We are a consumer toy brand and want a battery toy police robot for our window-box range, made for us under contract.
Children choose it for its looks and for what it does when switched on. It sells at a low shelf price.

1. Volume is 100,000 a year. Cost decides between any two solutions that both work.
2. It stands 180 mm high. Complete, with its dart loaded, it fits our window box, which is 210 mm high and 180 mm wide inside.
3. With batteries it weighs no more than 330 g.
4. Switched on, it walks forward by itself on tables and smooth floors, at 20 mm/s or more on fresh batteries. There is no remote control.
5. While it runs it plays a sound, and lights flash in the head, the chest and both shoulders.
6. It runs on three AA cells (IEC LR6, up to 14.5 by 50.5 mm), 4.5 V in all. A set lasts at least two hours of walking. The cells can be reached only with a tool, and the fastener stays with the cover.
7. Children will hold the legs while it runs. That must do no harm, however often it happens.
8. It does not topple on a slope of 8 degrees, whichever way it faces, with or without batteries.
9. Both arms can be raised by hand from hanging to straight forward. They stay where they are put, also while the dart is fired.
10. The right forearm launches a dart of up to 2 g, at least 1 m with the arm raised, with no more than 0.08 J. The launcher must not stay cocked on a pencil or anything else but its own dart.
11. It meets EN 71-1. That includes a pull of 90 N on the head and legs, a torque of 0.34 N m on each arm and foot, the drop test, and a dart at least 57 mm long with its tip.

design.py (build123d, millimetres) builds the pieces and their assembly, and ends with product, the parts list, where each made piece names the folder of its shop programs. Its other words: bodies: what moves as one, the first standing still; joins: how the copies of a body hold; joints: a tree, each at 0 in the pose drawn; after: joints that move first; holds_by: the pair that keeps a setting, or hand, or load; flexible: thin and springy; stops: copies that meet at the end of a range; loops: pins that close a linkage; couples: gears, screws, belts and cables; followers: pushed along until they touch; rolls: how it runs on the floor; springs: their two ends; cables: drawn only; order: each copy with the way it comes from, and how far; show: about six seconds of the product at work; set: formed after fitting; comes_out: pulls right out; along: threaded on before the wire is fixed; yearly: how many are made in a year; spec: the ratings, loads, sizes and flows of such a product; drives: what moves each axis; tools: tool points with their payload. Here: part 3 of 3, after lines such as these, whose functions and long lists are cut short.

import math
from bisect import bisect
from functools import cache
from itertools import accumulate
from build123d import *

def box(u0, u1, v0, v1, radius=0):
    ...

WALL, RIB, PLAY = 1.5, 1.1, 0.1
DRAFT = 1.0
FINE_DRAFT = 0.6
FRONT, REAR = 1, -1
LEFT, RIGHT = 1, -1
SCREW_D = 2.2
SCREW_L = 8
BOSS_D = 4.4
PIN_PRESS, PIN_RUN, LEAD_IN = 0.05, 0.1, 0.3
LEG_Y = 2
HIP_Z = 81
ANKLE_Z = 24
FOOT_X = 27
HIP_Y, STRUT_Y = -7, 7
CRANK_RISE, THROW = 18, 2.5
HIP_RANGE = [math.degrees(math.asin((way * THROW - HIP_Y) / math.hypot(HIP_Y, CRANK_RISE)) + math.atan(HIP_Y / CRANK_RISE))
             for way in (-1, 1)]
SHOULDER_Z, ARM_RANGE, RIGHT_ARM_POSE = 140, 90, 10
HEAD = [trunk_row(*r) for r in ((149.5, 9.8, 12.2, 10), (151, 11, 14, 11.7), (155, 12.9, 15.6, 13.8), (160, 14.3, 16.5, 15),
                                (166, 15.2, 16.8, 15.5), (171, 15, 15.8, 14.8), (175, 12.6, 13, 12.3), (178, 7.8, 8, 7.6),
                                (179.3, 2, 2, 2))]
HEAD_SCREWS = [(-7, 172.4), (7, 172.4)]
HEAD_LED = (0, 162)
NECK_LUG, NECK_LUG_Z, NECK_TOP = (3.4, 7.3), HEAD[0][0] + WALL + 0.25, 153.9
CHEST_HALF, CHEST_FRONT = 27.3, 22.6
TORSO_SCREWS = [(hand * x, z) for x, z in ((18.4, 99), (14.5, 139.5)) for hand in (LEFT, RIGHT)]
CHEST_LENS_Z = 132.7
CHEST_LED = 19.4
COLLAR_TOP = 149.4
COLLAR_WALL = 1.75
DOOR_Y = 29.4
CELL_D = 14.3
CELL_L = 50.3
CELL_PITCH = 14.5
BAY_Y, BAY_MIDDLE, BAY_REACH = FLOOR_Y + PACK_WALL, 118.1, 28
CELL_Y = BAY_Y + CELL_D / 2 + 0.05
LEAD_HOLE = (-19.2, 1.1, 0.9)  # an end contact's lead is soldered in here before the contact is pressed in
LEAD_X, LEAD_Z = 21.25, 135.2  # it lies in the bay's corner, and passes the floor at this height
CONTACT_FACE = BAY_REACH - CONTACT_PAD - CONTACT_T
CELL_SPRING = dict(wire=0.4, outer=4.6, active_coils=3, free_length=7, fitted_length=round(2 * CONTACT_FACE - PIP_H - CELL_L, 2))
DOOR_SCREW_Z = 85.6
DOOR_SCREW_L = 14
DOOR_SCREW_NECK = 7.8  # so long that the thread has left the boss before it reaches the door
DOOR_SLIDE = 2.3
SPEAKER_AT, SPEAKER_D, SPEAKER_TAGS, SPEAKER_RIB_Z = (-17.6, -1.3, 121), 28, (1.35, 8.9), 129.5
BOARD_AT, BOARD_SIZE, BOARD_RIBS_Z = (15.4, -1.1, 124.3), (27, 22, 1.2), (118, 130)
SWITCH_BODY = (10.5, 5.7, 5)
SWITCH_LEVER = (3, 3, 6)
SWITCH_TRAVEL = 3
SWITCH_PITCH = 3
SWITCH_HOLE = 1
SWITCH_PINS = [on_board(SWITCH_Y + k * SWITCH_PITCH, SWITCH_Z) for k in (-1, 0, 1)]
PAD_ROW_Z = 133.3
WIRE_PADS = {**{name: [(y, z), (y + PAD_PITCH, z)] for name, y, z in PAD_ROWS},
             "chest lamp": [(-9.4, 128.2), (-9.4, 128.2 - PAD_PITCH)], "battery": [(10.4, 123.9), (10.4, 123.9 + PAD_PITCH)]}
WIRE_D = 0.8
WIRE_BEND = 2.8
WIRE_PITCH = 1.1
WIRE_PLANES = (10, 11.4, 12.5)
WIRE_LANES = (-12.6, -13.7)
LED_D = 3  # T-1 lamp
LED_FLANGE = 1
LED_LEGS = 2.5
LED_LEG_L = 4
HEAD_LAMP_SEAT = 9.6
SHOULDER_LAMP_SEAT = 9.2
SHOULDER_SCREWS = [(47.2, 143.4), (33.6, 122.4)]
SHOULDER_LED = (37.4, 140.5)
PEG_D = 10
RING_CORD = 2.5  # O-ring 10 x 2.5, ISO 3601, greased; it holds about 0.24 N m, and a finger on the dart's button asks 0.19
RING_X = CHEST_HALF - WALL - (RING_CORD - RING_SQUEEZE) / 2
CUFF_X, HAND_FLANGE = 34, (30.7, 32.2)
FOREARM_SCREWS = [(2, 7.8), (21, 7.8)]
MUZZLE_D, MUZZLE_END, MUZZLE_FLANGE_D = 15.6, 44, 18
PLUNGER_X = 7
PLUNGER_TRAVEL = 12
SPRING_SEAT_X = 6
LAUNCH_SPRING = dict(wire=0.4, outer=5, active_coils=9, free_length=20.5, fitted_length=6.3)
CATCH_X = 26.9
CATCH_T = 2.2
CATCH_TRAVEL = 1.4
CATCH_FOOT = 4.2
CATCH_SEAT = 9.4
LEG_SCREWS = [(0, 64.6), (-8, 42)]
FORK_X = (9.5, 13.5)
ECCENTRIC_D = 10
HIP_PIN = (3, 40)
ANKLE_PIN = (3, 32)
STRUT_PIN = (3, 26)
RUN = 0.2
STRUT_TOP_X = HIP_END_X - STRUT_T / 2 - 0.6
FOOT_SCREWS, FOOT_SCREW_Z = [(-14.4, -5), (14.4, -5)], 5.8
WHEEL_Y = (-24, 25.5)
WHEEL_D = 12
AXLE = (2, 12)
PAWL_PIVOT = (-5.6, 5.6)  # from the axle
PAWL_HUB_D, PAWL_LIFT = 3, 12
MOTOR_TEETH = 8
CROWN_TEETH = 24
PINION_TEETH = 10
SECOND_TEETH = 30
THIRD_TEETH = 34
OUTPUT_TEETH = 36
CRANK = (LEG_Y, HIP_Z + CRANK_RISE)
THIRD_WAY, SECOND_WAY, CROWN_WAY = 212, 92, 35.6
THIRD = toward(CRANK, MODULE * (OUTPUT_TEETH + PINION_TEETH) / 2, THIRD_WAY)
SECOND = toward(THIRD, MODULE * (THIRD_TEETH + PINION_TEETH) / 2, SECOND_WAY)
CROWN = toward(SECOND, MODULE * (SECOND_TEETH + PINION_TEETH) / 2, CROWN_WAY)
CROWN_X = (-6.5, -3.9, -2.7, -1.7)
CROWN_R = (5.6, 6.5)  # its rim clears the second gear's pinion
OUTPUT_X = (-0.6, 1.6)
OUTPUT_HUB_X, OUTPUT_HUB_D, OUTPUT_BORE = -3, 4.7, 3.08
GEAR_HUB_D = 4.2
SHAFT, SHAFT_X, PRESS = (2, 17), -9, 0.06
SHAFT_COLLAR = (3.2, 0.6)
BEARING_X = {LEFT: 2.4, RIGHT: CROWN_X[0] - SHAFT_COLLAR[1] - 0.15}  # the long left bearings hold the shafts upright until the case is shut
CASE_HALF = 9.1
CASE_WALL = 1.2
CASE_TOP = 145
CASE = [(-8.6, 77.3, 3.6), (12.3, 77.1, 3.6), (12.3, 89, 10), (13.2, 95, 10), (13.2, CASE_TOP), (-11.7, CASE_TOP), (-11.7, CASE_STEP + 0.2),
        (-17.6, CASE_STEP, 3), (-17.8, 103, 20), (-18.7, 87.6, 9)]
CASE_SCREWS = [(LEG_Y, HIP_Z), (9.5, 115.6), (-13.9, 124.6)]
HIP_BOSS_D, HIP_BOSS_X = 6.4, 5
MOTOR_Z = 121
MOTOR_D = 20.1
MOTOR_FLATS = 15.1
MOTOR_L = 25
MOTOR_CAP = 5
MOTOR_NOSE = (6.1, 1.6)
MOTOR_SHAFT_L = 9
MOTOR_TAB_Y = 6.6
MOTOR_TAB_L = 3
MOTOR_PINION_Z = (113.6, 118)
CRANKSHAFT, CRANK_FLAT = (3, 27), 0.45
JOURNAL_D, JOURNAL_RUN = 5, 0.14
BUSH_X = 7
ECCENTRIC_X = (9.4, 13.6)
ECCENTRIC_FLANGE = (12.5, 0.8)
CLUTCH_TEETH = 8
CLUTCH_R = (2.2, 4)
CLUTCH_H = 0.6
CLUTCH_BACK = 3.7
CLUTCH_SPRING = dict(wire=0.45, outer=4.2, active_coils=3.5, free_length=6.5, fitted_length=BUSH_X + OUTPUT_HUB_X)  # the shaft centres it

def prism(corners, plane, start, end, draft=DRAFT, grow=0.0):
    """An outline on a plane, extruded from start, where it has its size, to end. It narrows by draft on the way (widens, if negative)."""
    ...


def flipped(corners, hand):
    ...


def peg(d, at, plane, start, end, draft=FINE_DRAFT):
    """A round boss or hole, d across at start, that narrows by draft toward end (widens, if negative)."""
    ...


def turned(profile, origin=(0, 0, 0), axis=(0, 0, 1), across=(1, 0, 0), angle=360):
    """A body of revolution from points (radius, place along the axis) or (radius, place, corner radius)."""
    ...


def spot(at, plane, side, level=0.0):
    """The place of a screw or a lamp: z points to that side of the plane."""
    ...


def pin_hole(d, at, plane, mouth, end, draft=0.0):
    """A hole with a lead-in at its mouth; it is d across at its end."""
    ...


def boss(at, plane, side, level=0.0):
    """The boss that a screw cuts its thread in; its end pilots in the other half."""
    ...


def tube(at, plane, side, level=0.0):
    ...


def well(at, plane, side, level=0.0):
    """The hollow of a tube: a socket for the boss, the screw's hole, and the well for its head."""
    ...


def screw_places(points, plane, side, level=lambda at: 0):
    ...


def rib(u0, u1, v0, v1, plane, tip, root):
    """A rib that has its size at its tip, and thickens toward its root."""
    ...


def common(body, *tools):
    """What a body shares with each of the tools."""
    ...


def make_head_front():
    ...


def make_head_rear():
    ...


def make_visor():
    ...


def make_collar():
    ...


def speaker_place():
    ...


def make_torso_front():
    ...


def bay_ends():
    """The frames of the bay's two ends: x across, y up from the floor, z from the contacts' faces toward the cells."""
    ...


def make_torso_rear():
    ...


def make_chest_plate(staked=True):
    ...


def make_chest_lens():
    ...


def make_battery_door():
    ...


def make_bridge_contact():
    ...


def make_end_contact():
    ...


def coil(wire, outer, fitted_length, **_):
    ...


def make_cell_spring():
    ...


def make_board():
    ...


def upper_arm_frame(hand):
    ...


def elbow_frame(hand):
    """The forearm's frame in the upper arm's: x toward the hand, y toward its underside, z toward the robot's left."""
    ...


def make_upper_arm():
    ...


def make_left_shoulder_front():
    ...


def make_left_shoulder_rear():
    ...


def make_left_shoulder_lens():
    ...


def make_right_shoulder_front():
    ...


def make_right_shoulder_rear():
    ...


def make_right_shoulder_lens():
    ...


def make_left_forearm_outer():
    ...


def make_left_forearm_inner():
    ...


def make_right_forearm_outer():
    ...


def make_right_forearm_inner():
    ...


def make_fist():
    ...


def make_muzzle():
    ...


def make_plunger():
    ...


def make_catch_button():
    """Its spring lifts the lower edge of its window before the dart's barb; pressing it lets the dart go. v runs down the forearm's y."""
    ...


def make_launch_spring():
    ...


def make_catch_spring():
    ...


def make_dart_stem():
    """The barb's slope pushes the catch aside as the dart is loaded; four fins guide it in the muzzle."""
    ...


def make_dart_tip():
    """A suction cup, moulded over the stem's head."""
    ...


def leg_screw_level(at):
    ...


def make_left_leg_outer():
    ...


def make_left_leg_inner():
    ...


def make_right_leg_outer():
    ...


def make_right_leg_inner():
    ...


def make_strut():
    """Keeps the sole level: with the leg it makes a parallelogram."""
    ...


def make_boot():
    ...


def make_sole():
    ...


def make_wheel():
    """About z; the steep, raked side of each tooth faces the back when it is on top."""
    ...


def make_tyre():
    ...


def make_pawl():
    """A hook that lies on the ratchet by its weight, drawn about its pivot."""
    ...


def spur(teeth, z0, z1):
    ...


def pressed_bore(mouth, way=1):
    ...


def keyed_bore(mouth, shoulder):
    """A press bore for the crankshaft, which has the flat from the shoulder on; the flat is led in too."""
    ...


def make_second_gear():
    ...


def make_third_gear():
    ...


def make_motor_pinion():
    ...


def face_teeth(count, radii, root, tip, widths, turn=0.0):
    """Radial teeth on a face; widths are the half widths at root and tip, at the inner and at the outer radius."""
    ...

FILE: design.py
def make_crown_gear():
    back, disc, root, tip = CROWN_X
    with BuildPart() as gear:
        add(spur(PINION_TEETH, back, disc))
        add(peg(2 * CROWN_R[1] + 0.12, (0, 0), Plane.XY, disc, root, 0))
        add(face_teeth(CROWN_TEETH, CROWN_R, root, tip, ((0.38, 0.2), (0.64, 0.16))))
        add(peg(GEAR_HUB_D, (0, 0), Plane.XY, root, tip))
        add(pressed_bore(back), mode=Mode.SUBTRACT)
    return gear.part


def clutch_teeth(root, way, turn):
    """Their flanks lean 35 degrees and bear at their outer ends. On 5.6 N they start to slip at 49 mN m, and ride over at 60."""
    slope = CLUTCH_H * math.tan(math.radians(35)) / 2
    return face_teeth(CLUTCH_TEETH, CLUTCH_R, root, root + way * (CLUTCH_H - 0.05),
                      [(r * math.tan(math.pi / 2 / CLUTCH_TEETH) + slope - 0.03, r * math.tan(math.pi / 2 / CLUTCH_TEETH) - slope + 0.01)
                       for r in CLUTCH_R], turn)


def make_output_gear():
    with BuildPart() as gear:
        add(spur(OUTPUT_TEETH, *OUTPUT_X))
        add(peg(OUTPUT_HUB_D, (0, 0), Plane.XY, OUTPUT_HUB_X, OUTPUT_X[0], -FINE_DRAFT))
        add(clutch_teeth(OUTPUT_X[1], 1, 0))
        add(pin_hole(OUTPUT_BORE, (0, 0), Plane.XY, OUTPUT_X[1], OUTPUT_HUB_X - 1), mode=Mode.SUBTRACT)
    return gear.part


def make_clutch_collar():
    face, step = OUTPUT_X[1] + CLUTCH_H, CASE_HALF - WALL - RUN
    with BuildPart() as collar:
        add(peg(2 * CLUTCH_R[1] + 0.8, (0, 0), Plane.XY, face, CLUTCH_BACK, 0))
        add(clutch_teeth(face, -1, 180 / CLUTCH_TEETH))
        add(peg(JOURNAL_D + 1.6, (0, 0), Plane.XY, CLUTCH_BACK, step))
        add(peg(JOURNAL_D, (0, 0), Plane.XY, step, ECCENTRIC_X[0], 0))
        chamfer(collar.edges().group_by(Axis.Z)[-1], 0.2)
        add(keyed_bore(face, CLUTCH_BACK), mode=Mode.SUBTRACT)
    return collar.part


def make_crank_bush():
    """The right journal, and the seat of the clutch's spring."""
    with BuildPart() as bush:
        add(peg(JOURNAL_D, (0, 0), Plane.XY, BUSH_X, ECCENTRIC_X[0], 0))
        chamfer(bush.edges().group_by(Axis.Z)[-1], 0.2)
        add(keyed_bore(BUSH_X, BUSH_X), mode=Mode.SUBTRACT)
    return bush.part


def make_clutch_spring():
    return coil(**CLUTCH_SPRING)


def crank_flats():
    """From where to where the two flats run along the crankshaft."""
    middle = CRANKSHAFT[1] / 2
    return [(0, middle - BUSH_X), (middle + CLUTCH_BACK, CRANKSHAFT[1])]


def make_crankshaft():
    """Both flats face one way, so that the same eccentric stands half a turn round on the other end."""
    with BuildPart() as shaft:
        add(make_pin(*CRANKSHAFT))
        for start, end in crank_flats():
            with Locations((CRANKSHAFT[0] / 2 - CRANK_FLAT, 0, start)):
                Box(1, CRANKSHAFT[0], end - start, align=(Align.MIN, Align.CENTER, Align.MIN), mode=Mode.SUBTRACT)
    return shaft.part


def gear_shaft_profile():
    r, length, point, seat = SHAFT[0] / 2, SHAFT[1], SHAFT[0] / 10, CROWN_X[0] - SHAFT_X
    rim, back = SHAFT_COLLAR[0] / 2, seat - SHAFT_COLLAR[1]
    return [(0, 0), (r - point, 0), (r, point), (r, back), (rim, back), (rim, seat), (r, seat), (r, length - point), (r - point, length),
            (0, length)]


def make_gear_shaft():
    return revolved(*gear_shaft_profile())


def eccentric_pocket(grow=0.0):
    return peg(3.6 + grow, (0, THROW + 1.9), Plane.XY, ECCENTRIC_X[1] + ECCENTRIC_FLANGE[1] + grow, ECCENTRIC_X[0] + 1.2 - grow, DRAFT)


def make_eccentric():
    """It runs in the leg's fork, and its flange keeps the leg on the hip pin."""
    inner, outer = ECCENTRIC_X
    with BuildPart() as eccentric:
        add(peg(ECCENTRIC_D, (0, THROW), Plane.XY, outer, inner))
        chamfer(eccentric.edges().group_by(Axis.Z)[0], 0.2)
        add(peg(ECCENTRIC_FLANGE[0], (0, THROW), Plane.XY, outer, outer + ECCENTRIC_FLANGE[1], 0))
        add([keyed_bore(inner, inner), eccentric_pocket()], mode=Mode.SUBTRACT)
    return eccentric.part


def case_body(hand, wall=0.0, sink=0.0):
    """With a wall: the room inside, which is open at the top."""
    corners = [(c[0], c[1] + 6, *c[2:]) if wall and c[1] == CASE_TOP else c for c in CASE]
    return prism(corners, Plane.YZ, -hand * sink, hand * (CASE_HALF - wall * WALL / CASE_WALL), FINE_DRAFT, -wall)


def motor_room():
    return turned([(0, MOTOR_Z - 2), (MOTOR_NOSE[0] / 2 + 0.05, MOTOR_Z - 2), (MOTOR_NOSE[0] / 2 + 0.05, MOTOR_Z),
                   (MOTOR_D / 2 + 0.05, MOTOR_Z), (MOTOR_D / 2 + 0.05, CASE_TOP + 5), (0, CASE_TOP + 5)], (0, CROWN[0], 0))


def gearbox_half(hand):
    """The screws go in from the right."""
    inside, back = CASE_HALF - WALL, MOTOR_Z + MOTOR_L + PLAY
    with BuildPart() as half:
        add(case_body(hand))
        add(case_body(hand, CASE_WALL, 1), mode=Mode.SUBTRACT)
        cradle = [rib(y, 20, z - RIB, z - 0.08, Plane.YZ, 0, hand * CASE_HALF) - motor_room()
                  for y, z in ((-MOTOR_D / 2, MOTOR_Z), (-20, MOTOR_Z + 17))]
        bearings = [peg(SHAFT[0] + 2.4, at, Plane.YZ, BEARING_X[hand], hand * CASE_HALF, -DRAFT) for at in (CROWN, SECOND, THIRD)]
        for y in (HIP_Y, STRUT_Y):  # bosses for the hip pins, each webbed to the screw's between them
            bearings += [peg(HIP_BOSS_D, (LEG_Y + y, HIP_Z), Plane.YZ, hand * HIP_BOSS_X, hand * CASE_HALF, -DRAFT),
                         rib(LEG_Y + y / 4, LEG_Y + y, HIP_Z - 5, HIP_Z + 2, Plane.YZ, hand * HIP_BOSS_X, hand * CASE_HALF)]
        if hand == LEFT:  # sleeves that tie the bosses to the wall
            bearings += [peg(BOSS_D + 1.4, at, Plane.YZ, 0, CASE_HALF, -FINE_DRAFT) - peg(BOSS_D - 1, at, Plane.YZ, -1, CASE_HALF + 1, 0)
                         for at in CASE_SCREWS]
        add(common(case_body(hand, CASE_WALL / 2, 2), *cradle, *bearings,
                   *((boss if hand == LEFT else tube)(at, Plane.YZ, hand) for at in CASE_SCREWS)))
        for y in (-3.3, 3.3):  # fingers that reach over the motor's end cap; the collar sits on them
            add(prism(box(y - 1.1, y + 1.1, CASE_TOP - 1, COLLAR_TOP - COLLAR_WALL - 0.05), Plane.YZ, hand * inside, hand * CASE_HALF, 0))
            add(prism(box(y - 1.1, y + 1.1, back, back + RIB), Plane.YZ, hand * (inside - 2.8), hand * inside, 0))
        shaft_end = SHAFT_X + SHAFT[1] + PLAY if hand == LEFT else -12
        hip_mouth = CASE_HALF if hand == LEFT else -HIP_BOSS_X  # the hip pins are pressed in from the left
        add([*(pin_hole(SHAFT[0] + PIN_RUN, at, Plane.YZ, BEARING_X[hand], shaft_end, FINE_DRAFT * (hand == LEFT))
               for at in (CROWN, SECOND, THIRD)),
             pin_hole(JOURNAL_D + JOURNAL_RUN, CRANK, Plane.YZ, hand * inside, hand * 12),
             *(pin_hole(HIP_PIN[0] - PIN_PRESS, (LEG_Y + y, HIP_Z), Plane.YZ, hip_mouth, -12) for y in (HIP_Y, STRUT_Y))],
            mode=Mode.SUBTRACT)
        if hand == RIGHT:
            add([well(at, Plane.YZ, hand) for at in CASE_SCREWS], mode=Mode.SUBTRACT)
    return half.part


def make_gearbox_left():
    return gearbox_half(LEFT)


def make_gearbox_right():
    return gearbox_half(RIGHT)


# ---------------------------------------------------------------- bought parts
def revolved(*points):
    with BuildPart() as part:
        with BuildSketch(Plane.XZ):
            Polygon(*points, align=None)
        revolve(axis=Axis.Z)
    return part.part


def make_screw(length=SCREW_L, neck=()):
    with BuildPart() as screw:
        add(revolved((0, -length), (0.2, -length), (SCREW_D / 2, 1.76 - length), *(neck or [(SCREW_D / 2, 0)]), (2.1, 0), (2.1, 1.06),
                     (1.4, 1.83), (0, 1.83)))
        with Locations((0, 0, 1.83)):
            Box(2.2, 0.5, 1.6, mode=Mode.SUBTRACT)
            Box(0.5, 2.2, 1.6, mode=Mode.SUBTRACT)
    return screw.part


def make_door_screw():
    return make_screw(DOOR_SCREW_L, [(SCREW_D / 2, -DOOR_SCREW_NECK), (0.8, -DOOR_SCREW_NECK), (0.8, 0)])


def make_pin(d, length):
    with BuildPart() as pin:
        Cylinder(d / 2, length, align=(Align.CENTER, Align.CENTER, Align.MIN))
        chamfer(pin.edges().filter_by(GeomType.CIRCLE), d / 10)
    return pin.part


def make_cell():
    r, top = CELL_D / 2, CELL_L - 1.2
    return revolved((0, 0), (r - 0.4, 0), (r, 0.5), (r, top - 0.5), (r - 0.4, top), (2.55, top), (2.55, CELL_L), (0, CELL_L))


def make_lamp():
    with BuildPart() as lamp:
        add(revolved((0, 0), (1.9, 0), (1.9, LED_FLANGE), (LED_D / 2, LED_FLANGE), (LED_D / 2, 3.66), (0, 3.66)))
        with Locations((0, 0, 3.66)):
            Sphere(LED_D / 2, arc_size1=0, align=(Align.CENTER, Align.CENTER, Align.MIN))
        with GridLocations(LED_LEGS, 0, 2, 1):
            Box(0.5, 0.5, LED_LEG_L, align=(Align.CENTER, Align.CENTER, Align.MAX))
    return lamp.part


def make_friction_ring():
    with BuildPart() as ring:
        Torus((PEG_D + RING_CORD) / 2, RING_CORD / 2)
    return ring.part


def make_motor():
    down = Align.CENTER, Align.CENTER, Align.MAX
    with BuildPart() as motor:
        for less, top, length in ((0, 0, MOTOR_L - MOTOR_CAP), (1, MOTOR_CAP - MOTOR_L, MOTOR_CAP)):  # can and end cap
            with BuildSketch(Plane.XY.offset(top)):
                Circle((MOTOR_D - less) / 2)
                Rectangle(MOTOR_D + 1, MOTOR_FLATS - less, mode=Mode.INTERSECT)
            extrude(amount=-length)
        fillet(motor.faces().sort_by(Axis.Z)[-1].edges(), 0.9)
        Cylinder(MOTOR_NOSE[0] / 2, MOTOR_NOSE[1], align=(Align.CENTER, Align.CENTER, Align.MIN))
        Cylinder(SHAFT[0] / 2 + 0.02, 2 * MOTOR_NOSE[1] + 2, mode=Mode.SUBTRACT)
        with Locations((0, 0, -MOTOR_L)):
            Cylinder(MOTOR_NOSE[0] / 2, MOTOR_TAB_L / 2, align=down)
            with GridLocations(2 * MOTOR_TAB_Y, 0, 2, 1):
                Box(0.4, 2, MOTOR_TAB_L, align=down)
    return motor.part


def make_motor_shaft():
    r = SHAFT[0] / 2
    return revolved((0, -2.5), (r, -2.5), (r, MOTOR_SHAFT_L - 0.2), (r - 0.2, MOTOR_SHAFT_L), (0, MOTOR_SHAFT_L))


def make_speaker_basket():
    r = SPEAKER_D / 2
    with BuildPart() as basket:
        add(revolved((0, -2.6), (r - 3, -2.6), (r - 2.8, -0.6), (r, -0.6), (r, -1.1), (r - 2.3, -1.1), (r - 2.6, -3.1), (6.75, -3.1),
                     (6.75, -4.6), (6.35, -5), (0, -5)))
        with PolarLocations(SPEAKER_TAGS[1], 6):
            Cylinder(1.1, 8, mode=Mode.SUBTRACT)
    return basket.part


def make_speaker_cone():
    line = [(0, -0.8), (2.5, -1.1), (4.9, -2), (9.2, -0.6), (10.2, -0.4), (11.2, -0.6), (SPEAKER_D / 2 - 2.02, -0.6)]
    return revolved(*line, *((r, z + 0.25) for r, z in reversed(line)))


def make_speaker_gasket():
    return revolved(*box(SPEAKER_D / 2 - 2, SPEAKER_D / 2, -0.6, 0))


def make_speaker_terminals():
    down = Align.CENTER, Align.CENTER, Align.MAX
    with BuildPart() as terminals:
        with Locations((0, -SPEAKER_TAGS[1], -3.1)):
            Box(5.1, 3.6, 0.6, align=down)
            with GridLocations(2 * SPEAKER_TAGS[0], 0, 2, 1):
                Cylinder(1.1, 0.8, align=down)
    return terminals.part


def make_switch():
    up = Align.CENTER, Align.CENTER, Align.MIN
    with BuildPart() as switch:
        Box(*SWITCH_BODY, align=up)
        with Locations((0, 0, SWITCH_BODY[2])):
            Box(SWITCH_LEVER[0] + SWITCH_TRAVEL, SWITCH_LEVER[1] + PLAY, 4, mode=Mode.SUBTRACT)
        with GridLocations(SWITCH_PITCH, 0, 3, 1):
            Cylinder(SWITCH_HOLE / 2 - 0.05, BOARD_SIZE[2] + 1.3, align=(Align.CENTER, Align.CENTER, Align.MAX))
    return switch.part


def make_switch_lever():
    with BuildPart() as lever:
        Box(*SWITCH_LEVER[:2], SWITCH_LEVER[2] + 2, align=(Align.CENTER, Align.CENTER, Align.MIN))
        chamfer(lever.edges().group_by(Axis.Z)[-1], 0.4)
    return lever.part


# ---------------------------------------------------------------- where the copies stand
HANDS = {"left": LEFT, "right": RIGHT}


def across(y, z, x=0.0, turn=0.0):
    """The place of a piece whose own z runs toward the robot's left."""
    return Location(Plane((x, y, z), x_dir=(0, 1, 0), z_dir=(1, 0, 0))) * Rot(0, 0, turn)


def meshed(turn, teeth, way):
    """The turn of a pinion that lies in that direction from a wheel and meshes with it."""
    return way + 180 + 180 / PINION_TEETH - (turn - way) * teeth / PINION_TEETH


THIRD_TURN = meshed(0, OUTPUT_TEETH, THIRD_WAY)
SECOND_TURN = meshed(THIRD_TURN, THIRD_TEETH, SECOND_WAY)
CROWN_TURN = meshed(SECOND_TURN, SECOND_TEETH, CROWN_WAY)
MOTOR_TURN = (CROWN_TURN - 90) * CROWN_TEETH / MOTOR_TEETH + 180 / MOTOR_TEETH

MOTOR = Location(Plane((0, CROWN[0], MOTOR_Z), x_dir=(0, 1, 0), z_dir=(0, 0, -1)))
BOARD = across(*BOARD_AT[1:], BOARD_AT[0])
SWITCH = BOARD * Pos(*SWITCH_PINS[1], BOARD_SIZE[2])
LEGS = Pos(0, LEG_Y, 0)
FOOT = {hand: Pos(hand * FOOT_X, LEG_Y, 0) for hand in (LEFT, RIGHT)}
WHEELS = [(LEG_Y + y, WHEEL_D / 2, hand * FOOT_X) for hand in (LEFT, RIGHT) for y in WHEEL_Y]
PAWLS = [(y + PAWL_PIVOT[0], z + PAWL_PIVOT[1], x) for y, z, x in WHEELS]
ARM = {LEFT: Location(), RIGHT: Pos(0, 0, SHOULDER_Z) * Rot(-RIGHT_ARM_POSE, 0, 0) * Pos(0, 0, -SHOULDER_Z)}
FOREARM = {hand: ARM[hand] * upper_arm_frame(hand) * elbow_frame(hand) for hand in (LEFT, RIGHT)}
LAUNCHER = FOREARM[RIGHT]
BAY_TOP, BAY_BOTTOM = (Location(end) for end in bay_ends())
CELL_SPRINGS = [end * Pos(x, CELL_Y - BAY_Y, 0) for end, x in ((BAY_BOTTOM, CELL_PITCH), (BAY_TOP, 0), (BAY_BOTTOM, -CELL_PITCH))]

LAMPS = {"head lamp": spot(HEAD_LED, Plane.XZ, FRONT, HEAD_LAMP_SEAT - LED_FLANGE),
         "chest lamp": spot((0, CHEST_LENS_Z), Plane.XZ, FRONT, CHEST_LED - LED_FLANGE) * Rot(0, 0, 90),
         **{f"{name} lamp": ARM[hand] * spot((hand * SHOULDER_LED[0], SHOULDER_LED[1]), Plane.XZ, FRONT,
                                             SHOULDER_LAMP_SEAT - LED_FLANGE) * Rot(0, 0, 90) for name, hand in HANDS.items()}}
SCREWS = {"head": screw_places(HEAD_SCREWS, Plane.XZ, REAR), "torso": screw_places(TORSO_SCREWS, Plane.XZ, REAR),
          "gearbox": screw_places(CASE_SCREWS, Plane.YZ, RIGHT)}
for name, hand in HANDS.items():
    SCREWS[f"{name} shoulder"] = [ARM[hand] * at for at in screw_places(flipped(SHOULDER_SCREWS, hand), Plane.XZ, REAR)]
    SCREWS[f"{name} forearm"] = [FOREARM[hand] * at for at in screw_places(FOREARM_SCREWS, Plane.XY, hand)]
    SCREWS[f"{name} leg"] = [LEGS * at for at in screw_places(LEG_SCREWS, Plane.YZ, -hand, lambda at: hand * leg_screw_level(at))]
    SCREWS[f"{name} foot"] = [FOOT[hand] * at for at in screw_places(FOOT_SCREWS, Plane.XY, -1, lambda at: FOOT_SCREW_Z)]

if __name__ == "__main__":
    screw, lamp, cell, cell_spring, ring = make_screw(), make_lamp(), make_cell(), make_cell_spring(), make_friction_ring()
    bridge_contact, end_contact, upper_arm, eccentric = make_bridge_contact(), make_end_contact(), make_upper_arm(), make_eccentric()
    strut, boot, sole, wheel, tyre, pawl = make_strut(), make_boot(), make_sole(), make_wheel(), make_tyre(), make_pawl()
    gear_shaft = make_gear_shaft()
    hip_pin, ankle_pin, strut_pin, axle = (make_pin(*size) for size in (HIP_PIN, ANKLE_PIN, STRUT_PIN, AXLE))
    assembly = Compound(children=[
        Location() * make_torso_rear(),  # Torso rear-1
        Location() * make_torso_front(),  # Torso front-1
        Location() * make_chest_plate(),  # Chest plate-1
        spot((0, CHEST_LENS_Z), Plane.XZ, FRONT, CHEST_FRONT - 1) * make_chest_lens(),  # Chest lens-1
        Location() * make_collar(),  # Collar-1
        Location() * make_head_front(),  # Head front-1
        Location() * make_head_rear(),  # Head rear-1
        Location() * make_visor(),  # Visor-1
        Location() * make_battery_door(),  # Battery door-1
        spot((0, DOOR_SCREW_Z), Plane.XZ, REAR, -DOOR_Y - WALL) * make_door_screw(),  # Door screw-1
        *[end * bridge_contact for end in (BAY_TOP, BAY_BOTTOM)],  # Bridge contact
        *[end * end_contact for end in (BAY_TOP, BAY_BOTTOM)],  # End contact
        *[place * cell_spring for place in CELL_SPRINGS],  # Cell spring
        *[place * Pos(0, 0, CELL_SPRING["fitted_length"]) * cell for place in CELL_SPRINGS],  # Cell
        BOARD * make_board(),  # Board-1
        SWITCH * make_switch(),  # Switch-1
        SWITCH * Pos(-SWITCH_TRAVEL / 2, 0, SWITCH_BODY[2] - 2) * make_switch_lever(),  # Switch lever-1
        speaker_place() * make_speaker_basket(),  # Speaker basket-1
        speaker_place() * make_speaker_cone(),  # Speaker cone-1
        speaker_place() * make_speaker_gasket(),  # Speaker gasket-1
        speaker_place() * make_speaker_terminals(),  # Speaker terminals-1
        *[place * lamp for place in LAMPS.values()],  # Lamp
        Location() * make_gearbox_left(),  # Gearbox left-1
        Location() * make_gearbox_right(),  # Gearbox right-1
        MOTOR * make_motor(),  # Motor-1
        MOTOR * make_motor_shaft(),  # Motor shaft-1
        Pos(0, CROWN[0], MOTOR_PINION_Z[0]) * Rot(0, 0, MOTOR_TURN) * make_motor_pinion(),  # Motor pinion-1
        across(*CROWN, turn=CROWN_TURN) * make_crown_gear(),  # Crown gear-1
        across(*SECOND, turn=SECOND_TURN) * make_second_gear(),  # Second gear-1
        across(*THIRD, turn=THIRD_TURN) * make_third_gear(),  # Third gear-1
        *[across(*at, SHAFT_X) * gear_shaft for at in (CROWN, SECOND, THIRD)],  # Gear shaft
        across(*CRANK) * make_output_gear(),  # Output gear-1
        across(*CRANK) * make_clutch_collar(),  # Clutch collar-1
        across(*CRANK, -BUSH_X) * make_clutch_spring(),  # Clutch spring-1
        across(*CRANK) * Rot(180, 0, 0) * make_crank_bush(),  # Crank bush-1
        across(*CRANK, -CRANKSHAFT[1] / 2) * make_crankshaft(),  # Crankshaft-1
        *[across(*CRANK) * Rot(turn, 0, 0) * eccentric for turn in (0, 180)],  # Eccentric
        *[across(LEG_Y + y, HIP_Z, -HIP_PIN[1] / 2) * hip_pin for y in (HIP_Y, STRUT_Y)],  # Hip pin
        LEGS * make_left_leg_outer(),  # Left leg outer-1
        LEGS * make_left_leg_inner(),  # Left leg inner-1
        LEGS * make_right_leg_outer(),  # Right leg outer-1
        LEGS * make_right_leg_inner(),  # Right leg inner-1
        *[Pos(0, LEG_Y + STRUT_Y, 0) * Rot(0, 0, turn) * strut for turn in (0, 180)],  # Strut
        *[across(LEG_Y + HIP_Y, ANKLE_Z, hand * FOOT_X - ANKLE_PIN[1] / 2) * ankle_pin for hand in (LEFT, RIGHT)],  # Ankle pin
        *[across(LEG_Y + STRUT_Y, ANKLE_Z, hand * FOOT_X - STRUT_PIN[1] / 2) * strut_pin for hand in (LEFT, RIGHT)],  # Strut pin
        *[place * boot for place in FOOT.values()],  # Boot
        *[place * sole for place in FOOT.values()],  # Sole
        *[across(*at) * wheel for at in WHEELS],  # Wheel
        *[across(*at) * tyre for at in WHEELS],  # Tyre
        *[across(y, z, x - AXLE[1] / 2) * axle for y, z, x in WHEELS],  # Axle
        *[across(*at) * pawl for at in PAWLS],  # Pawl
        ARM[LEFT] * make_left_shoulder_front(),  # Left shoulder front-1
        ARM[LEFT] * make_left_shoulder_rear(),  # Left shoulder rear-1
        ARM[LEFT] * make_left_shoulder_lens(),  # Left shoulder lens-1
        ARM[RIGHT] * make_right_shoulder_front(),  # Right shoulder front-1
        ARM[RIGHT] * make_right_shoulder_rear(),  # Right shoulder rear-1
        ARM[RIGHT] * make_right_shoulder_lens(),  # Right shoulder lens-1
        *[across(0, SHOULDER_Z, hand * RING_X) * ring for hand in (LEFT, RIGHT)],  # Friction ring
        *[ARM[hand] * upper_arm_frame(hand) * upper_arm for hand in (LEFT, RIGHT)],  # Upper arm
        FOREARM[LEFT] * make_left_forearm_outer(),  # Left forearm outer-1
        FOREARM[LEFT] * make_left_forearm_inner(),  # Left forearm inner-1
        FOREARM[LEFT] * make_fist(),  # Fist-1
        LAUNCHER * make_right_forearm_outer(),  # Right forearm outer-1
        LAUNCHER * make_right_forearm_inner(),  # Right forearm inner-1
        LAUNCHER * make_muzzle(),  # Muzzle-1
        LAUNCHER * across(0, 0, PLUNGER_X) * make_plunger(),  # Plunger-1
        LAUNCHER * across(0, 0, SPRING_SEAT_X) * make_launch_spring(),  # Launch spring-1
        LAUNCHER * across(0, 0, CATCH_X) * make_catch_button(),  # Catch button-1
        LAUNCHER * Pos(CATCH_X + CATCH_T / 2, CATCH_FOOT, 0) * Rot(-90, 0, 0) * make_catch_spring(),  # Catch spring-1
        LAUNCHER * make_dart_stem(),  # Dart stem-1
        LAUNCHER * make_dart_tip(),  # Dart tip-1
        *[place * screw for places in SCREWS.values() for place in places],  # Screw
    ])


# ---------------------------------------------------------------- wires
def lead(colour, *corners):
    """A wire along straight runs, bent round each corner. Beyond the trunk's side it moves with the arm."""
    points = [Vector(corner) for corner in corners]
    ways = [(b - a).normalized() for a, b in zip(points, points[1:])]
    stations = [(points[0], ways[0])]
    for corner, a, b in zip(points[1:], ways, ways[1:]):
        leg = WIRE_BEND * math.tan(math.radians(a.get_angle(b)) / 2)
        stations += [(corner - a * leg, a), (corner + b * leg, b)]
    stations.append((points[-1], ways[-1]))
    kept = [station for station, after in zip(stations, stations[1:]) if (after[0] - station[0]).length > 0.3] + stations[-1:]
    return {"d": WIRE_D, "finish": f"{colour} plastic",
            "through": [["left arm" if at.X > CHEST_HALF else "right arm" if at.X < -CHEST_HALF else "trunk", [round(v, 2) for v in at],
                         [round(v, 3) for v in along]] for at, along in kept]}


def to_pad(x, pad, z=None):
    """The last run of a wire: from the plane x, at the pad's height or at z, onto the board's nearer face."""
    return [(x, pad[0], z or pad[1]), (BOARD_AT[0] + BOARD_SIZE[2] * (x > BOARD_AT[0]), *pad)]


def bay_lead(hand):
    """From an end contact along the bay's corner to its slot. The plus contact lies at the top left."""
    z, y = BAY_MIDDLE + hand * CONTACT_FACE, BAY_Y + WIRE_D / 2 + PLAY
    x, high = -hand * LEAD_HOLE[0], BAY_Y + LEAD_HOLE[1]
    return [(x, high, z), (x, high, z - hand * 1.8), (hand * LEAD_X, y, z - hand * 4.6),
            (hand * LEAD_X, y, LEAD_Z), (hand * LEAD_X, 9, LEAD_Z)]


def wires():
    """All lie above the decks. Between gearbox and board they lie in three planes; those from the right cross before the motor."""
    near, middle, far = WIRE_PLANES
    pads, top, lane, outer_lane = WIRE_PADS, MOTOR_Z + MOTOR_L + 1, *WIRE_LANES
    out = [lead("red", *bay_lead(LEFT), *to_pad(19.8, pads["battery"][1])),
           lead("black", *bay_lead(RIGHT), (-11.6, 9, LEAD_Z), (-11.6, lane, LEAD_Z + 0.4), (middle, lane, LEAD_Z + 0.4),
                (middle, pads["battery"][0][0], LEAD_Z + 0.4), *to_pad(middle, pads["battery"][0]))]
    for k, way_out in enumerate((-1, 1)):
        y, z, leg = way_out * MOTOR_TAB_Y, PAD_ROW_Z + k * WIRE_PITCH, way_out * LED_LEGS / 2
        out.append(lead(("black", "red")[k], (1, y, top), (near, y, top), (near, y, 126), (near, pads["motor"][k][0], 120),
                        *to_pad(near, pads["motor"][k])))
        x, y = SPEAKER_AT[0] + 4.3, SPEAKER_AT[1] + way_out * SPEAKER_TAGS[0]
        out.append(lead("white", (x, y, SPEAKER_AT[2] + SPEAKER_TAGS[1]), (x, y, z), (x, lane, z), (middle, lane, z),
                        *to_pad(middle, pads["speaker"][k], z)))
        colour, y, tip = ("blue", "yellow")[k], way_out * WIRE_PITCH / 2, LED_FLANGE + LED_LEG_L
        out.append(lead(colour, (leg, tip - HEAD_LAMP_SEAT, HEAD_LED[1]), (leg, y, HEAD_LED[1]), (4, y, NECK_TOP + 1), (4, y, top),
                        (near, y, top), (near, y, 141), *to_pad(near, pads["head lamp"][k])))
        x, y, z = (middle, far)[k], tip - CHEST_LED - 1.6, CHEST_LENS_Z - leg
        out.append(lead(colour, (0.25, y, z), (x, y, z), *to_pad(x, pads["chest lamp"][k])))
        for hand in (LEFT, RIGHT):
            x, z = hand * SHOULDER_LED[0], SHOULDER_Z + way_out * WIRE_PITCH / 2
            start = [(ARM[hand] * Pos(x, y, SHOULDER_LED[1] + leg)).position for y in (tip - SHOULDER_LAMP_SEAT, 0)] + [(hand * 30, 0, z)]
            if hand == LEFT:
                x = 20.5 - k
                out.append(lead(colour, *start, (x, 0, z), *to_pad(x, pads["left lamp"][k])))
            else:
                low = 135.1 + k * WIRE_PITCH
                out.append(lead(colour, *start, (-19.6, 0, z), (-19.6, outer_lane, low), (far, outer_lane, low),
                                *to_pad(far, pads["right lamp"][k], low)))
    return out


# ---------------------------------------------------------------- product
X, Y, Z = [1, 0, 0], [0, 1, 0], [0, 0, 1]
WHITE = "#f2f2f0 plastic"
GREY = "#83858a plastic"
DARK_GREY = "#55575b plastic"
BLACK = "#19191b plastic"
SMOKED = "#0e0e14 plastic"
NATURAL = "#ece8dc plastic"
MADE = [
    ("ABS", WHITE, "Torso rear, Torso front, Chest plate, Head front, Head rear, Battery door, "
                   "Left leg outer, Left leg inner, Right leg outer, Right leg inner, Strut, Boot, Sole, "
                   "Left shoulder front, Left shoulder rear, Right shoulder front, Right shoulder rear, "
                   "Left forearm outer, Left forearm inner, Right forearm outer, Right forearm inner"),
    ("ABS", GREY, "Collar"),
    ("ABS", DARK_GREY, "Upper arm"),
    ("ABS", BLACK, "Fist, Muzzle"),
    ("ABS", NATURAL, "Gearbox left, Gearbox right"),
    ("PC", SMOKED, "Visor, Chest lens, Left shoulder lens, Right shoulder lens"),
    ("acetal (POM)", NATURAL, "Motor pinion, Crown gear, Second gear, Third gear, Output gear, Clutch collar, Crank bush, "
                              "Eccentric, Wheel, Pawl, Plunger"),
    ("acetal (POM)", WHITE, "Catch button"),
    ("TPE", "black rubber", "Tyre, Dart tip"),
    ("PP", BLACK, "Dart stem"),
    ("cold-heading steel C10C", "steel", "Crankshaft, Gear shaft"),
    ("spring steel", "nickel", "Cell spring"),
    ("steel DC01", "nickel", "Bridge contact, End contact"),
    ("spring steel", "steel", "Launch spring, Catch spring, Clutch spring"),
    ("FR4", "green", "Board"),
]
MOTOR_NAME = "small brushed DC motor 130, 6 V, 12500 rpm"
SPEAKER_NAME = "small loudspeaker 28 x 5, 8 ohm, 0.5 W"
SWITCH_NAME = "slide switch SPDT 0.5 A, 10.5 x 5.7, 3 mm travel, lever 6"
WHEEL_NAMES = [f"{name} {end}" for name in HANDS for end in ("front", "rear")]


def point(frame, *at):
    return list((frame * Pos(*at)).position)


def way(frame, *along):
    return list((frame * Pos(*along)).position - frame.position)


def back(along):
    return [-a for a in along]


def screws(*groups):
    owners = [group for group, places in SCREWS.items() for _ in places]
    return [f"Screw-{k}" for k, owner in enumerate(owners, 1) if owner in groups]


def hinge(name, on, moves, y, z, x=0.0, **more):
    return {"name": name, "type": "hinge", "on": on, "moves": moves, "at": [x, y, z], "axis": X, **more}


def put(copies, source=None, travel=40, **more):
    return {"put": copies if isinstance(copies, list) else [copies], **({"from": source, "travel": travel} if source else {}), **more}


def group(name, *steps):
    return {"group": name, "steps": list(steps)}


def leg_steps(name, hand, k):
    out, wheels, title = [hand, 0, 0], (2 * k - 1, 2 * k), name.title()
    return [*(group(f"wheel {n}", put(f"Wheel-{n}"), put(f"Tyre-{n}", back(X), 12), put(f"Axle-{n}", X, 15)) for n in wheels),
            group(f"{name} sole", put(f"Sole-{k}"), *(put(f"@wheel {n}", Z, 20) for n in wheels),
                  put([f"Pawl-{n}" for n in wheels], Z, 15)),
            group(f"{name} leg", put(f"Boot-{k}"), put(f"Strut-{k}", Z, 20), put([f"Strut pin-{k}", f"Ankle pin-{k}"], out),
                  put(f"@{name} sole", back(Z), 20), put(screws(f"{name} foot"), back(Z), 15), put(f"{title} leg inner-1", back(out)),
                  put(f"{title} leg outer-1", out), put(screws(f"{name} leg"), back(out), 25),
                  put(f"Eccentric-{k}", path=[[0, 0, THROW - hand * THROW + 0.3], [hand * 15, 0, 0]]))]


def arm_steps(name, hand, k):
    out, rear, title = way(FOREARM[hand], 0, 0, hand), way(ARM[hand], *Y), name.title()
    works = [put(copy, out) for copy in (["Fist-1"] if hand == LEFT else ["@plunger", "Catch button-1", "Catch spring-1", "Muzzle-1"])]
    return [group(f"{name} lens", put(f"{title} shoulder lens-1"), put(f"Lamp-{k + 2}", rear, 15)),
            group(f"{name} forearm", put(f"{title} forearm inner-1"), put(f"Upper arm-{k}", out), *works,
                  put(f"{title} forearm outer-1", out), put(screws(f"{name} forearm"), out, 25)),
            group(f"{name} arm", put(f"{title} shoulder front-1"), put(f"@{name} lens", rear, 25), put(f"@{name} forearm", rear, 70),
                  put(f"{title} shoulder rear-1", rear),
                  put(screws(f"{name} shoulder"), rear, 25), put(f"Friction ring-{k}", [-hand, 0, 0], 10))]


product = {
    "name": "Walking toy police robot",
    "yearly": 100000,
    "pieces": {
        **{name: {"folder": name.lower().replace(" ", "_"), "material": material, "finish": finish,
                  **({"set": True} if name == "Chest plate" else {})}
           for material, finish, names in MADE for name in names.split(", ")},
        "Screw": {"bought": f"TAPPING {SCREW_D}x{SCREW_L}"},
        "Door screw": {"bought": f"captive pan-head tapping screw {SCREW_D} x {DOOR_SCREW_L}", "material": "steel", "finish": "zinc steel",
                       "grams": 0.4,
                       "threads": [{"male": True, "d": SCREW_D, "pitch": -0.8, "from": [0, 0, -DOOR_SCREW_NECK],
                                    "to": [0, 0, -DOOR_SCREW_L]}]},
        **{name: {"bought": "ISO2338 {}x{}".format(*size)}
           for name, size in (("Ankle pin", ANKLE_PIN), ("Strut pin", STRUT_PIN), ("Axle", AXLE))},
        "Hip pin": {"bought": "hardened and ground steel pin {} x {}".format(*HIP_PIN), "material": "bearing steel 100Cr6",
                    "finish": "steel", "grams": 2.2},
        "Friction ring": {"bought": f"ORING {PEG_D}x{RING_CORD}"},
        "Cell": {"bought": "CELL AA", "grams": 23},
        "Lamp": {"bought": f"LED {LED_D}", "finish": "red"},
        "Motor": {"bought": MOTOR_NAME, "material": "steel", "finish": "zinc steel", "grams": 16.6},
        "Motor shaft": {"bought": MOTOR_NAME, "material": "steel", "finish": "steel", "grams": 0.27},
        "Speaker basket": {"bought": SPEAKER_NAME, "material": "zinc steel", "finish": "zinc steel", "grams": 5.2},
        "Speaker cone": {"bought": SPEAKER_NAME, "material": "paper or polyester film", "finish": "black", "grams": 0.16, "flexible": True},
        "Speaker gasket": {"bought": SPEAKER_NAME, "material": "grey board", "finish": "grey", "grams": 0.08},
        "Speaker terminals": {"bought": SPEAKER_NAME, "material": "epoxy board with solder pads", "finish": "green", "grams": 0.03},
        "Switch": {"bought": SWITCH_NAME, "material": "steel", "finish": "zinc steel", "grams": 0.7},
        "Switch lever": {"bought": SWITCH_NAME, "material": "PA6", "finish": "#c0281e plastic", "grams": 0.1},
    },
    "bodies": {
        "trunk": ["Torso rear-1"],
        "rotor": ["Motor shaft-1", "Motor pinion-1"], "crown": ["Crown gear-1", "Gear shaft-1"],
        "second": ["Second gear-1", "Gear shaft-2"], "third": ["Third gear-1", "Gear shaft-3"],
        "crank": ["Crankshaft-1", "Output gear-1", "Clutch collar-1", "Clutch spring-1", "Crank bush-1", "Eccentric-1", "Eccentric-2"],
        **{body: copies for k, name in enumerate(HANDS, 1) for body, copies in (
            (f"{name} leg", [f"{name.title()} leg outer-1", f"{name.title()} leg inner-1", *screws(f"{name} leg")]),
            (f"{name} strut", [f"Strut-{k}"]),
            (f"{name} foot", [f"Boot-{k}", f"Sole-{k}", f"Ankle pin-{k}", f"Strut pin-{k}", f"Axle-{2 * k - 1}", f"Axle-{2 * k}",
                              *screws(f"{name} foot")]),
            (f"{name} arm",
             [*(f"{name.title()} {piece}-1"
                for piece in ("shoulder front", "shoulder rear", "shoulder lens", "forearm outer", "forearm inner")), f"Upper arm-{k}",
              f"Lamp-{k + 2}", f"Friction ring-{k}", *screws(f"{name} shoulder", f"{name} forearm"),
              *(["Fist-1"] if k == 1 else ["Muzzle-1", "Launch spring-1", "Catch spring-1"])]))},
        **{f"{name} wheel": [f"Wheel-{k}", f"Tyre-{k}"] for k, name in enumerate(WHEEL_NAMES, 1)},
        **{f"{name} pawl": [f"Pawl-{k}"] for k, name in enumerate(WHEEL_NAMES, 1)},
        "catch": ["Catch button-1"], "plunger": ["Plunger-1"], "dart": ["Dart stem-1", "Dart tip-1"], "lever": ["Switch lever-1"],
    },
    "joins": [
        ["Chest plate-1", "Torso front-1", "stake"], ["Dart tip-1", "Dart stem-1", "overmould"], ["Switch-1", "Board-1", "solder"],
        *([f"Lamp-{k}", seat, "glue"]
          for k, seat in enumerate(("Visor-1", "Torso front-1", "Left shoulder lens-1", "Right shoulder lens-1"), 1)),
        *([f"Cell spring-{k}", plate, "solder"] for k, plate in enumerate(("Bridge contact-2", "Bridge contact-1", "End contact-2"), 1)),
        *([f"{kind} contact-{k}", "Torso rear-1", "press"] for kind in ("Bridge", "End") for k in (1, 2)),
        ["Motor pinion-1", "Motor shaft-1", "press"], *([f"{gear} gear-1", f"Gear shaft-{k}", "press"]
                                                        for k, gear in enumerate(("Crown", "Second", "Third"), 1)),
        *([copy, "Crankshaft-1", "press"] for copy in ("Clutch collar-1", "Crank bush-1", "Eccentric-1", "Eccentric-2")),
        *([f"Hip pin-{k}", f"Gearbox {name}-1", "press"] for name in HANDS for k in (1, 2)),
        *([f"{kind} pin-{k}", f"Boot-{k}", "press"] for kind in ("Ankle", "Strut") for k in (1, 2)),
        *([f"Tyre-{k}", f"Wheel-{k}", "press"] for k in range(1, 5)),
    ],
    "joints": [
        hinge("crank", "trunk", "crank", *CRANK), hinge("third", "trunk", "third", *THIRD), hinge("second", "trunk", "second", *SECOND),
        hinge("crown", "trunk", "crown", *CROWN),
        {"name": "rotor", "type": "hinge", "on": "trunk", "moves": "rotor", "at": [0, CROWN[0], MOTOR_Z], "axis": Z},
        *(joint for name, hand in HANDS.items() for joint in (
            hinge(f"{name} hip", "trunk", f"{name} leg", LEG_Y + HIP_Y, HIP_Z, hand * STRUT_TOP_X, range=HIP_RANGE),
            hinge(f"{name} ankle", f"{name} leg", f"{name} foot", LEG_Y + HIP_Y, ANKLE_Z, hand * FOOT_X, range=back(HIP_RANGE[::-1])),
            hinge(f"{name} strut", "trunk", f"{name} strut", LEG_Y + STRUT_Y, HIP_Z, hand * STRUT_TOP_X, range=HIP_RANGE))),
        *(hinge(f"{name} wheel", f"{name.split()[0]} foot", f"{name} wheel", *at) for name, at in zip(WHEEL_NAMES, WHEELS)),
        *(hinge(f"{name} pawl", f"{name.split()[0]} foot", f"{name} pawl", *at, range=[-1, PAWL_LIFT])
          for name, at in zip(WHEEL_NAMES, PAWLS)),
        hinge("left shoulder", "trunk", "left arm", 0, SHOULDER_Z, CHEST_HALF, axis=back(X), range=[0, ARM_RANGE],
              holds_by=["Friction ring-1", "Torso front-1"]),
        hinge("right shoulder", "trunk", "right arm", 0, SHOULDER_Z, -CHEST_HALF, axis=back(X),
              range=[-RIGHT_ARM_POSE, ARM_RANGE - RIGHT_ARM_POSE], holds_by=["Friction ring-2", "Torso front-1"]),
        {"name": "catch", "type": "slide", "on": "right arm", "moves": "catch", "at": point(LAUNCHER, CATCH_X + CATCH_T / 2, 0, 0),
         "axis": way(LAUNCHER, *Y), "range": [0, CATCH_TRAVEL]},
        {"name": "dart", "type": "slide", "on": "right arm", "moves": "dart", "at": point(LAUNCHER, CUFF_X, 0, 0),
         "axis": way(LAUNCHER, *X), "range": [0, MUZZLE_END - PLUNGER_X],
         "comes_out": True, "after": {"catch": CATCH_TRAVEL}, "holds_by": ["Catch button-1", "Dart stem-1"]},
        {"name": "plunger", "type": "slide", "on": "right arm", "moves": "plunger", "at": point(LAUNCHER, PLUNGER_X, 0, 0),
         "axis": way(LAUNCHER, *X), "range": [0, PLUNGER_TRAVEL]},
        {"name": "switch", "type": "slide", "on": "trunk", "moves": "lever", "at": point(SWITCH, 0, 0, SWITCH_BODY[2]), "axis": Y,
         "range": [0, SWITCH_TRAVEL], "holds_by": ["Switch-1", "Switch lever-1"]},
    ],
    "stops": [
        {"joint": "left shoulder", "at": 0, "between": ["Left shoulder rear-1", "Torso rear-1"]},
        {"joint": "left shoulder", "at": ARM_RANGE, "between": ["Left shoulder front-1", "Torso front-1"]},
        {"joint": "right shoulder", "at": -RIGHT_ARM_POSE, "between": ["Right shoulder rear-1", "Torso rear-1"]},
        {"joint": "right shoulder", "at": ARM_RANGE - RIGHT_ARM_POSE, "between": ["Right shoulder front-1", "Torso front-1"]},
        {"joint": "catch", "at": CATCH_TRAVEL, "between": ["Catch button-1", "Right forearm inner-1"]},
        {"joint": "plunger", "at": PLUNGER_TRAVEL, "between": ["Plunger-1", "Right forearm inner-1"]},
        *({"joint": f"{name} pawl", "at": PAWL_LIFT, "between": [f"Pawl-{k}", f"Boot-{(k + 1) // 2}"]}
          for k, name in enumerate(WHEEL_NAMES, 1)),
    ],
    "loops": [loop for name, hand in HANDS.items() for loop in (
        {"between": [f"{name} leg", "crank"], "type": "slot", "along": Z,
         "at": [hand * sum(FORK_X) / 2, CRANK[0], CRANK[1] + hand * THROW], "axis": X},
        {"between": [f"{name} strut", f"{name} foot"], "at": [hand * FOOT_X, LEG_Y + STRUT_Y, ANKLE_Z], "axis": X})],
    "couples": [
        {"follows": "third", "drive": "crank", "ratio": -OUTPUT_TEETH / PINION_TEETH, "between": ["Third gear-1", "Output gear-1"]},
        {"follows": "second", "drive": "third", "ratio": -THIRD_TEETH / PINION_TEETH, "between": ["Second gear-1", "Third gear-1"]},
        {"follows": "crown", "drive": "second", "ratio": -SECOND_TEETH / PINION_TEETH, "between": ["Crown gear-1", "Second gear-1"]},
        {"follows": "rotor", "drive": "crown", "ratio": CROWN_TEETH / MOTOR_TEETH, "between": ["Motor pinion-1", "Crown gear-1"]},
    ],
    "followers": [*({"joint": f"{name} pawl", "between": [f"Pawl-{k}", f"Wheel-{k}"], "toward": -1}
                    for k, name in enumerate(WHEEL_NAMES, 1)),
                  {"joint": "plunger", "between": ["Plunger-1", "Dart stem-1"], "toward": 1}],
    "springs": [
        {"copy": "Launch spring-1", "from": ["right arm", point(LAUNCHER, SPRING_SEAT_X, 0, 0)],
         "to": ["plunger", point(LAUNCHER, SPRING_SEAT_X + LAUNCH_SPRING["fitted_length"], 0, 0)]},
        {"copy": "Catch spring-1", "from": ["right arm", point(LAUNCHER, CATCH_X + CATCH_T / 2, CATCH_SEAT, 0)],
         "to": ["catch", point(LAUNCHER, CATCH_X + CATCH_T / 2, CATCH_FOOT, 0)]},
    ],
    "rolls": {"along": back(Y), "wheels": [[f"{name} wheel", f"Tyre-{k}"] for k, name in enumerate(WHEEL_NAMES, 1)]},
    # On 4.5 V the motor gives 0.5 mN m at 7000 rpm; through 110:1 at 65% that is 35 mN m at 64 rpm.
    # The clutch slips at 60 mN m, a third of what would stall the motor.
    "drives": [{"joint": "crank", "by": ["Motor-1", "Motor shaft-1"], "rated": 0.035, "peak": 0.06, "speed": 384}],
    "tools": [{"on": "Muzzle-1", "at": point(LAUNCHER, MUZZLE_END, 0, 0), "payload_kg": 0.002}],
    # Supply: three LR6 cells in series, 4.5 V, 0.4 A walking with lights and sound, 0.55 A while the clutch slips.
    # Plus runs through a diode, a 0.5 A resettable fuse and a 4 A MOSFET, which also takes the motor's 0.7 A at the start.
    # The slide switch carries only its gate's current, and stops everything.
    # Motor: from the switched supply, with a diode and 100 nF (red, black).
    # Speaker: from the controller through a transistor and 6.8 ohm, in pulses of 0.27 A (white).
    # Lamps in visor, chest and shoulders: each from its own output through 220 ohm, 10 mA (yellow, and blue for the return).
    # All wires are 0.8 mm PVC, good for 1 A.
    "cables": wires(),
    "order": [
        group("motor", put(["Motor-1", "Motor shaft-1"]), put("Motor pinion-1", back(Z), 12)),
        *(group(f"{gear.lower()} gear", put(f"Gear shaft-{k}"), put(f"{gear} gear-1", X, 20))
          for k, gear in enumerate(("Crown", "Second", "Third"), 1)),
        group("crankshaft", put("Crankshaft-1"), put("Clutch collar-1", X, 15), put("Output gear-1", back(X), 20),
              put("Clutch spring-1", back(X), 15), put("Crank bush-1", back(X), 10)),
        group("gearbox", put("Gearbox left-1"),
              *(put(copy, back(X), 30)
                for copy in ("@crankshaft", "@motor", "@third gear", "@crown gear", "@second gear", "Gearbox right-1")),
              put(screws("gearbox"), back(X), 20), put(["Hip pin-1", "Hip pin-2"], X, 45)),
        group("plunger", put("Plunger-1"), put("Launch spring-1", back(way(LAUNCHER, *X)), 10)),
        *leg_steps("left", LEFT, 1), *leg_steps("right", RIGHT, 2), *arm_steps("left", LEFT, 1), *arm_steps("right", RIGHT, 2),
        group("visor", put("Visor-1"), put("Lamp-1", Y, 15)),
        group("head", put("Head front-1"), put("@visor", Y, 25), put("Collar-1", Y), put("Head rear-1", Y), put(screws("head"), Y, 25)),
        # each leg slides onto the hip pins, and stays there once its eccentric is pressed home
        group("works", put("@gearbox"), put("@left leg", X), put("@right leg", back(X)), put("@head", Z, 25)),
        group("front", put("Torso front-1"), put("Lamp-2", Y, 30), put("Chest lens-1", back(Y), 10), put("Chest plate-1", back(Y), 15)),
        group("board", put("Board-1"), put(["Switch-1", "Switch lever-1"], X, 10)),
        *(group(name, put(plate), put(f"Cell spring-{k}", source, 10))
          for k, (name, plate, source) in enumerate((("lower bridge", "Bridge contact-2", Z), ("upper bridge", "Bridge contact-1", back(Z)),
                                                     ("minus contact", "End contact-2", Z)), 1)),
        put("Torso rear-1"), *(put(copy, Y, 25) for copy in ("@lower bridge", "@upper bridge", "@minus contact", "End contact-1")),
        put(["Speaker basket-1", "Speaker cone-1", "Speaker gasket-1", "Speaker terminals-1"], back(Y)),
        put("@works", back(Y), 70), put("@left arm", back(Y), 50), put("@right arm", back(Y), 50),
        put("@board", back(Y)), put("@front", back(Y), 80), put(screws("torso"), Y),
        *(put(f"Cell-{k}", Y, 25) for k in (1, 2, 3)), put("Battery door-1", path=[[0, 0, -DOOR_SLIDE], [0, 15, 0]]),
        put("Door screw-1", Y, 15),
        # the tip is moulded over the stem, not pushed on
        group("dart", put("Dart stem-1"), put("Dart tip-1", way(LAUNCHER, *X), 15)),
        put("@dart", way(LAUNCHER, *X), 45, aside={"Catch button-1": way(LAUNCHER, 0, CATCH_TRAVEL, 0)}),
    ],
    "show": [
        {"move": {"switch": SWITCH_TRAVEL}, "seconds": 0.3}, {"light": True, "seconds": 0.3},
        {"move": {"crank": 1080, "roll": 81}, "seconds": 2.8, "steady": True},
        {"move": {"left shoulder": 85, "right shoulder": 35, "crank": 1440, "roll": 108}, "seconds": 1, "steady": True},
        {"move": {"catch": CATCH_TRAVEL}, "seconds": 0.3}, {"move": {"dart": MUZZLE_END - PLUNGER_X}, "seconds": 0.3},
        {"move": {"left shoulder": 10}, "seconds": 0.8},
    ],
    "spec": {"grams": 260, "size": [None, None, 180], "volts": 4.5,
             # EN 71-1: a pull of 90 N on the head, and 0.34 N m on each arm
             "loads": [{"on": "Head front-1", "newtons": 90, "way": Z, "at": [0, -8, HEAD[4][0]]},
                       *({"joint": f"{name} shoulder", "newton_metres": 0.34} for name in HANDS)]},
}
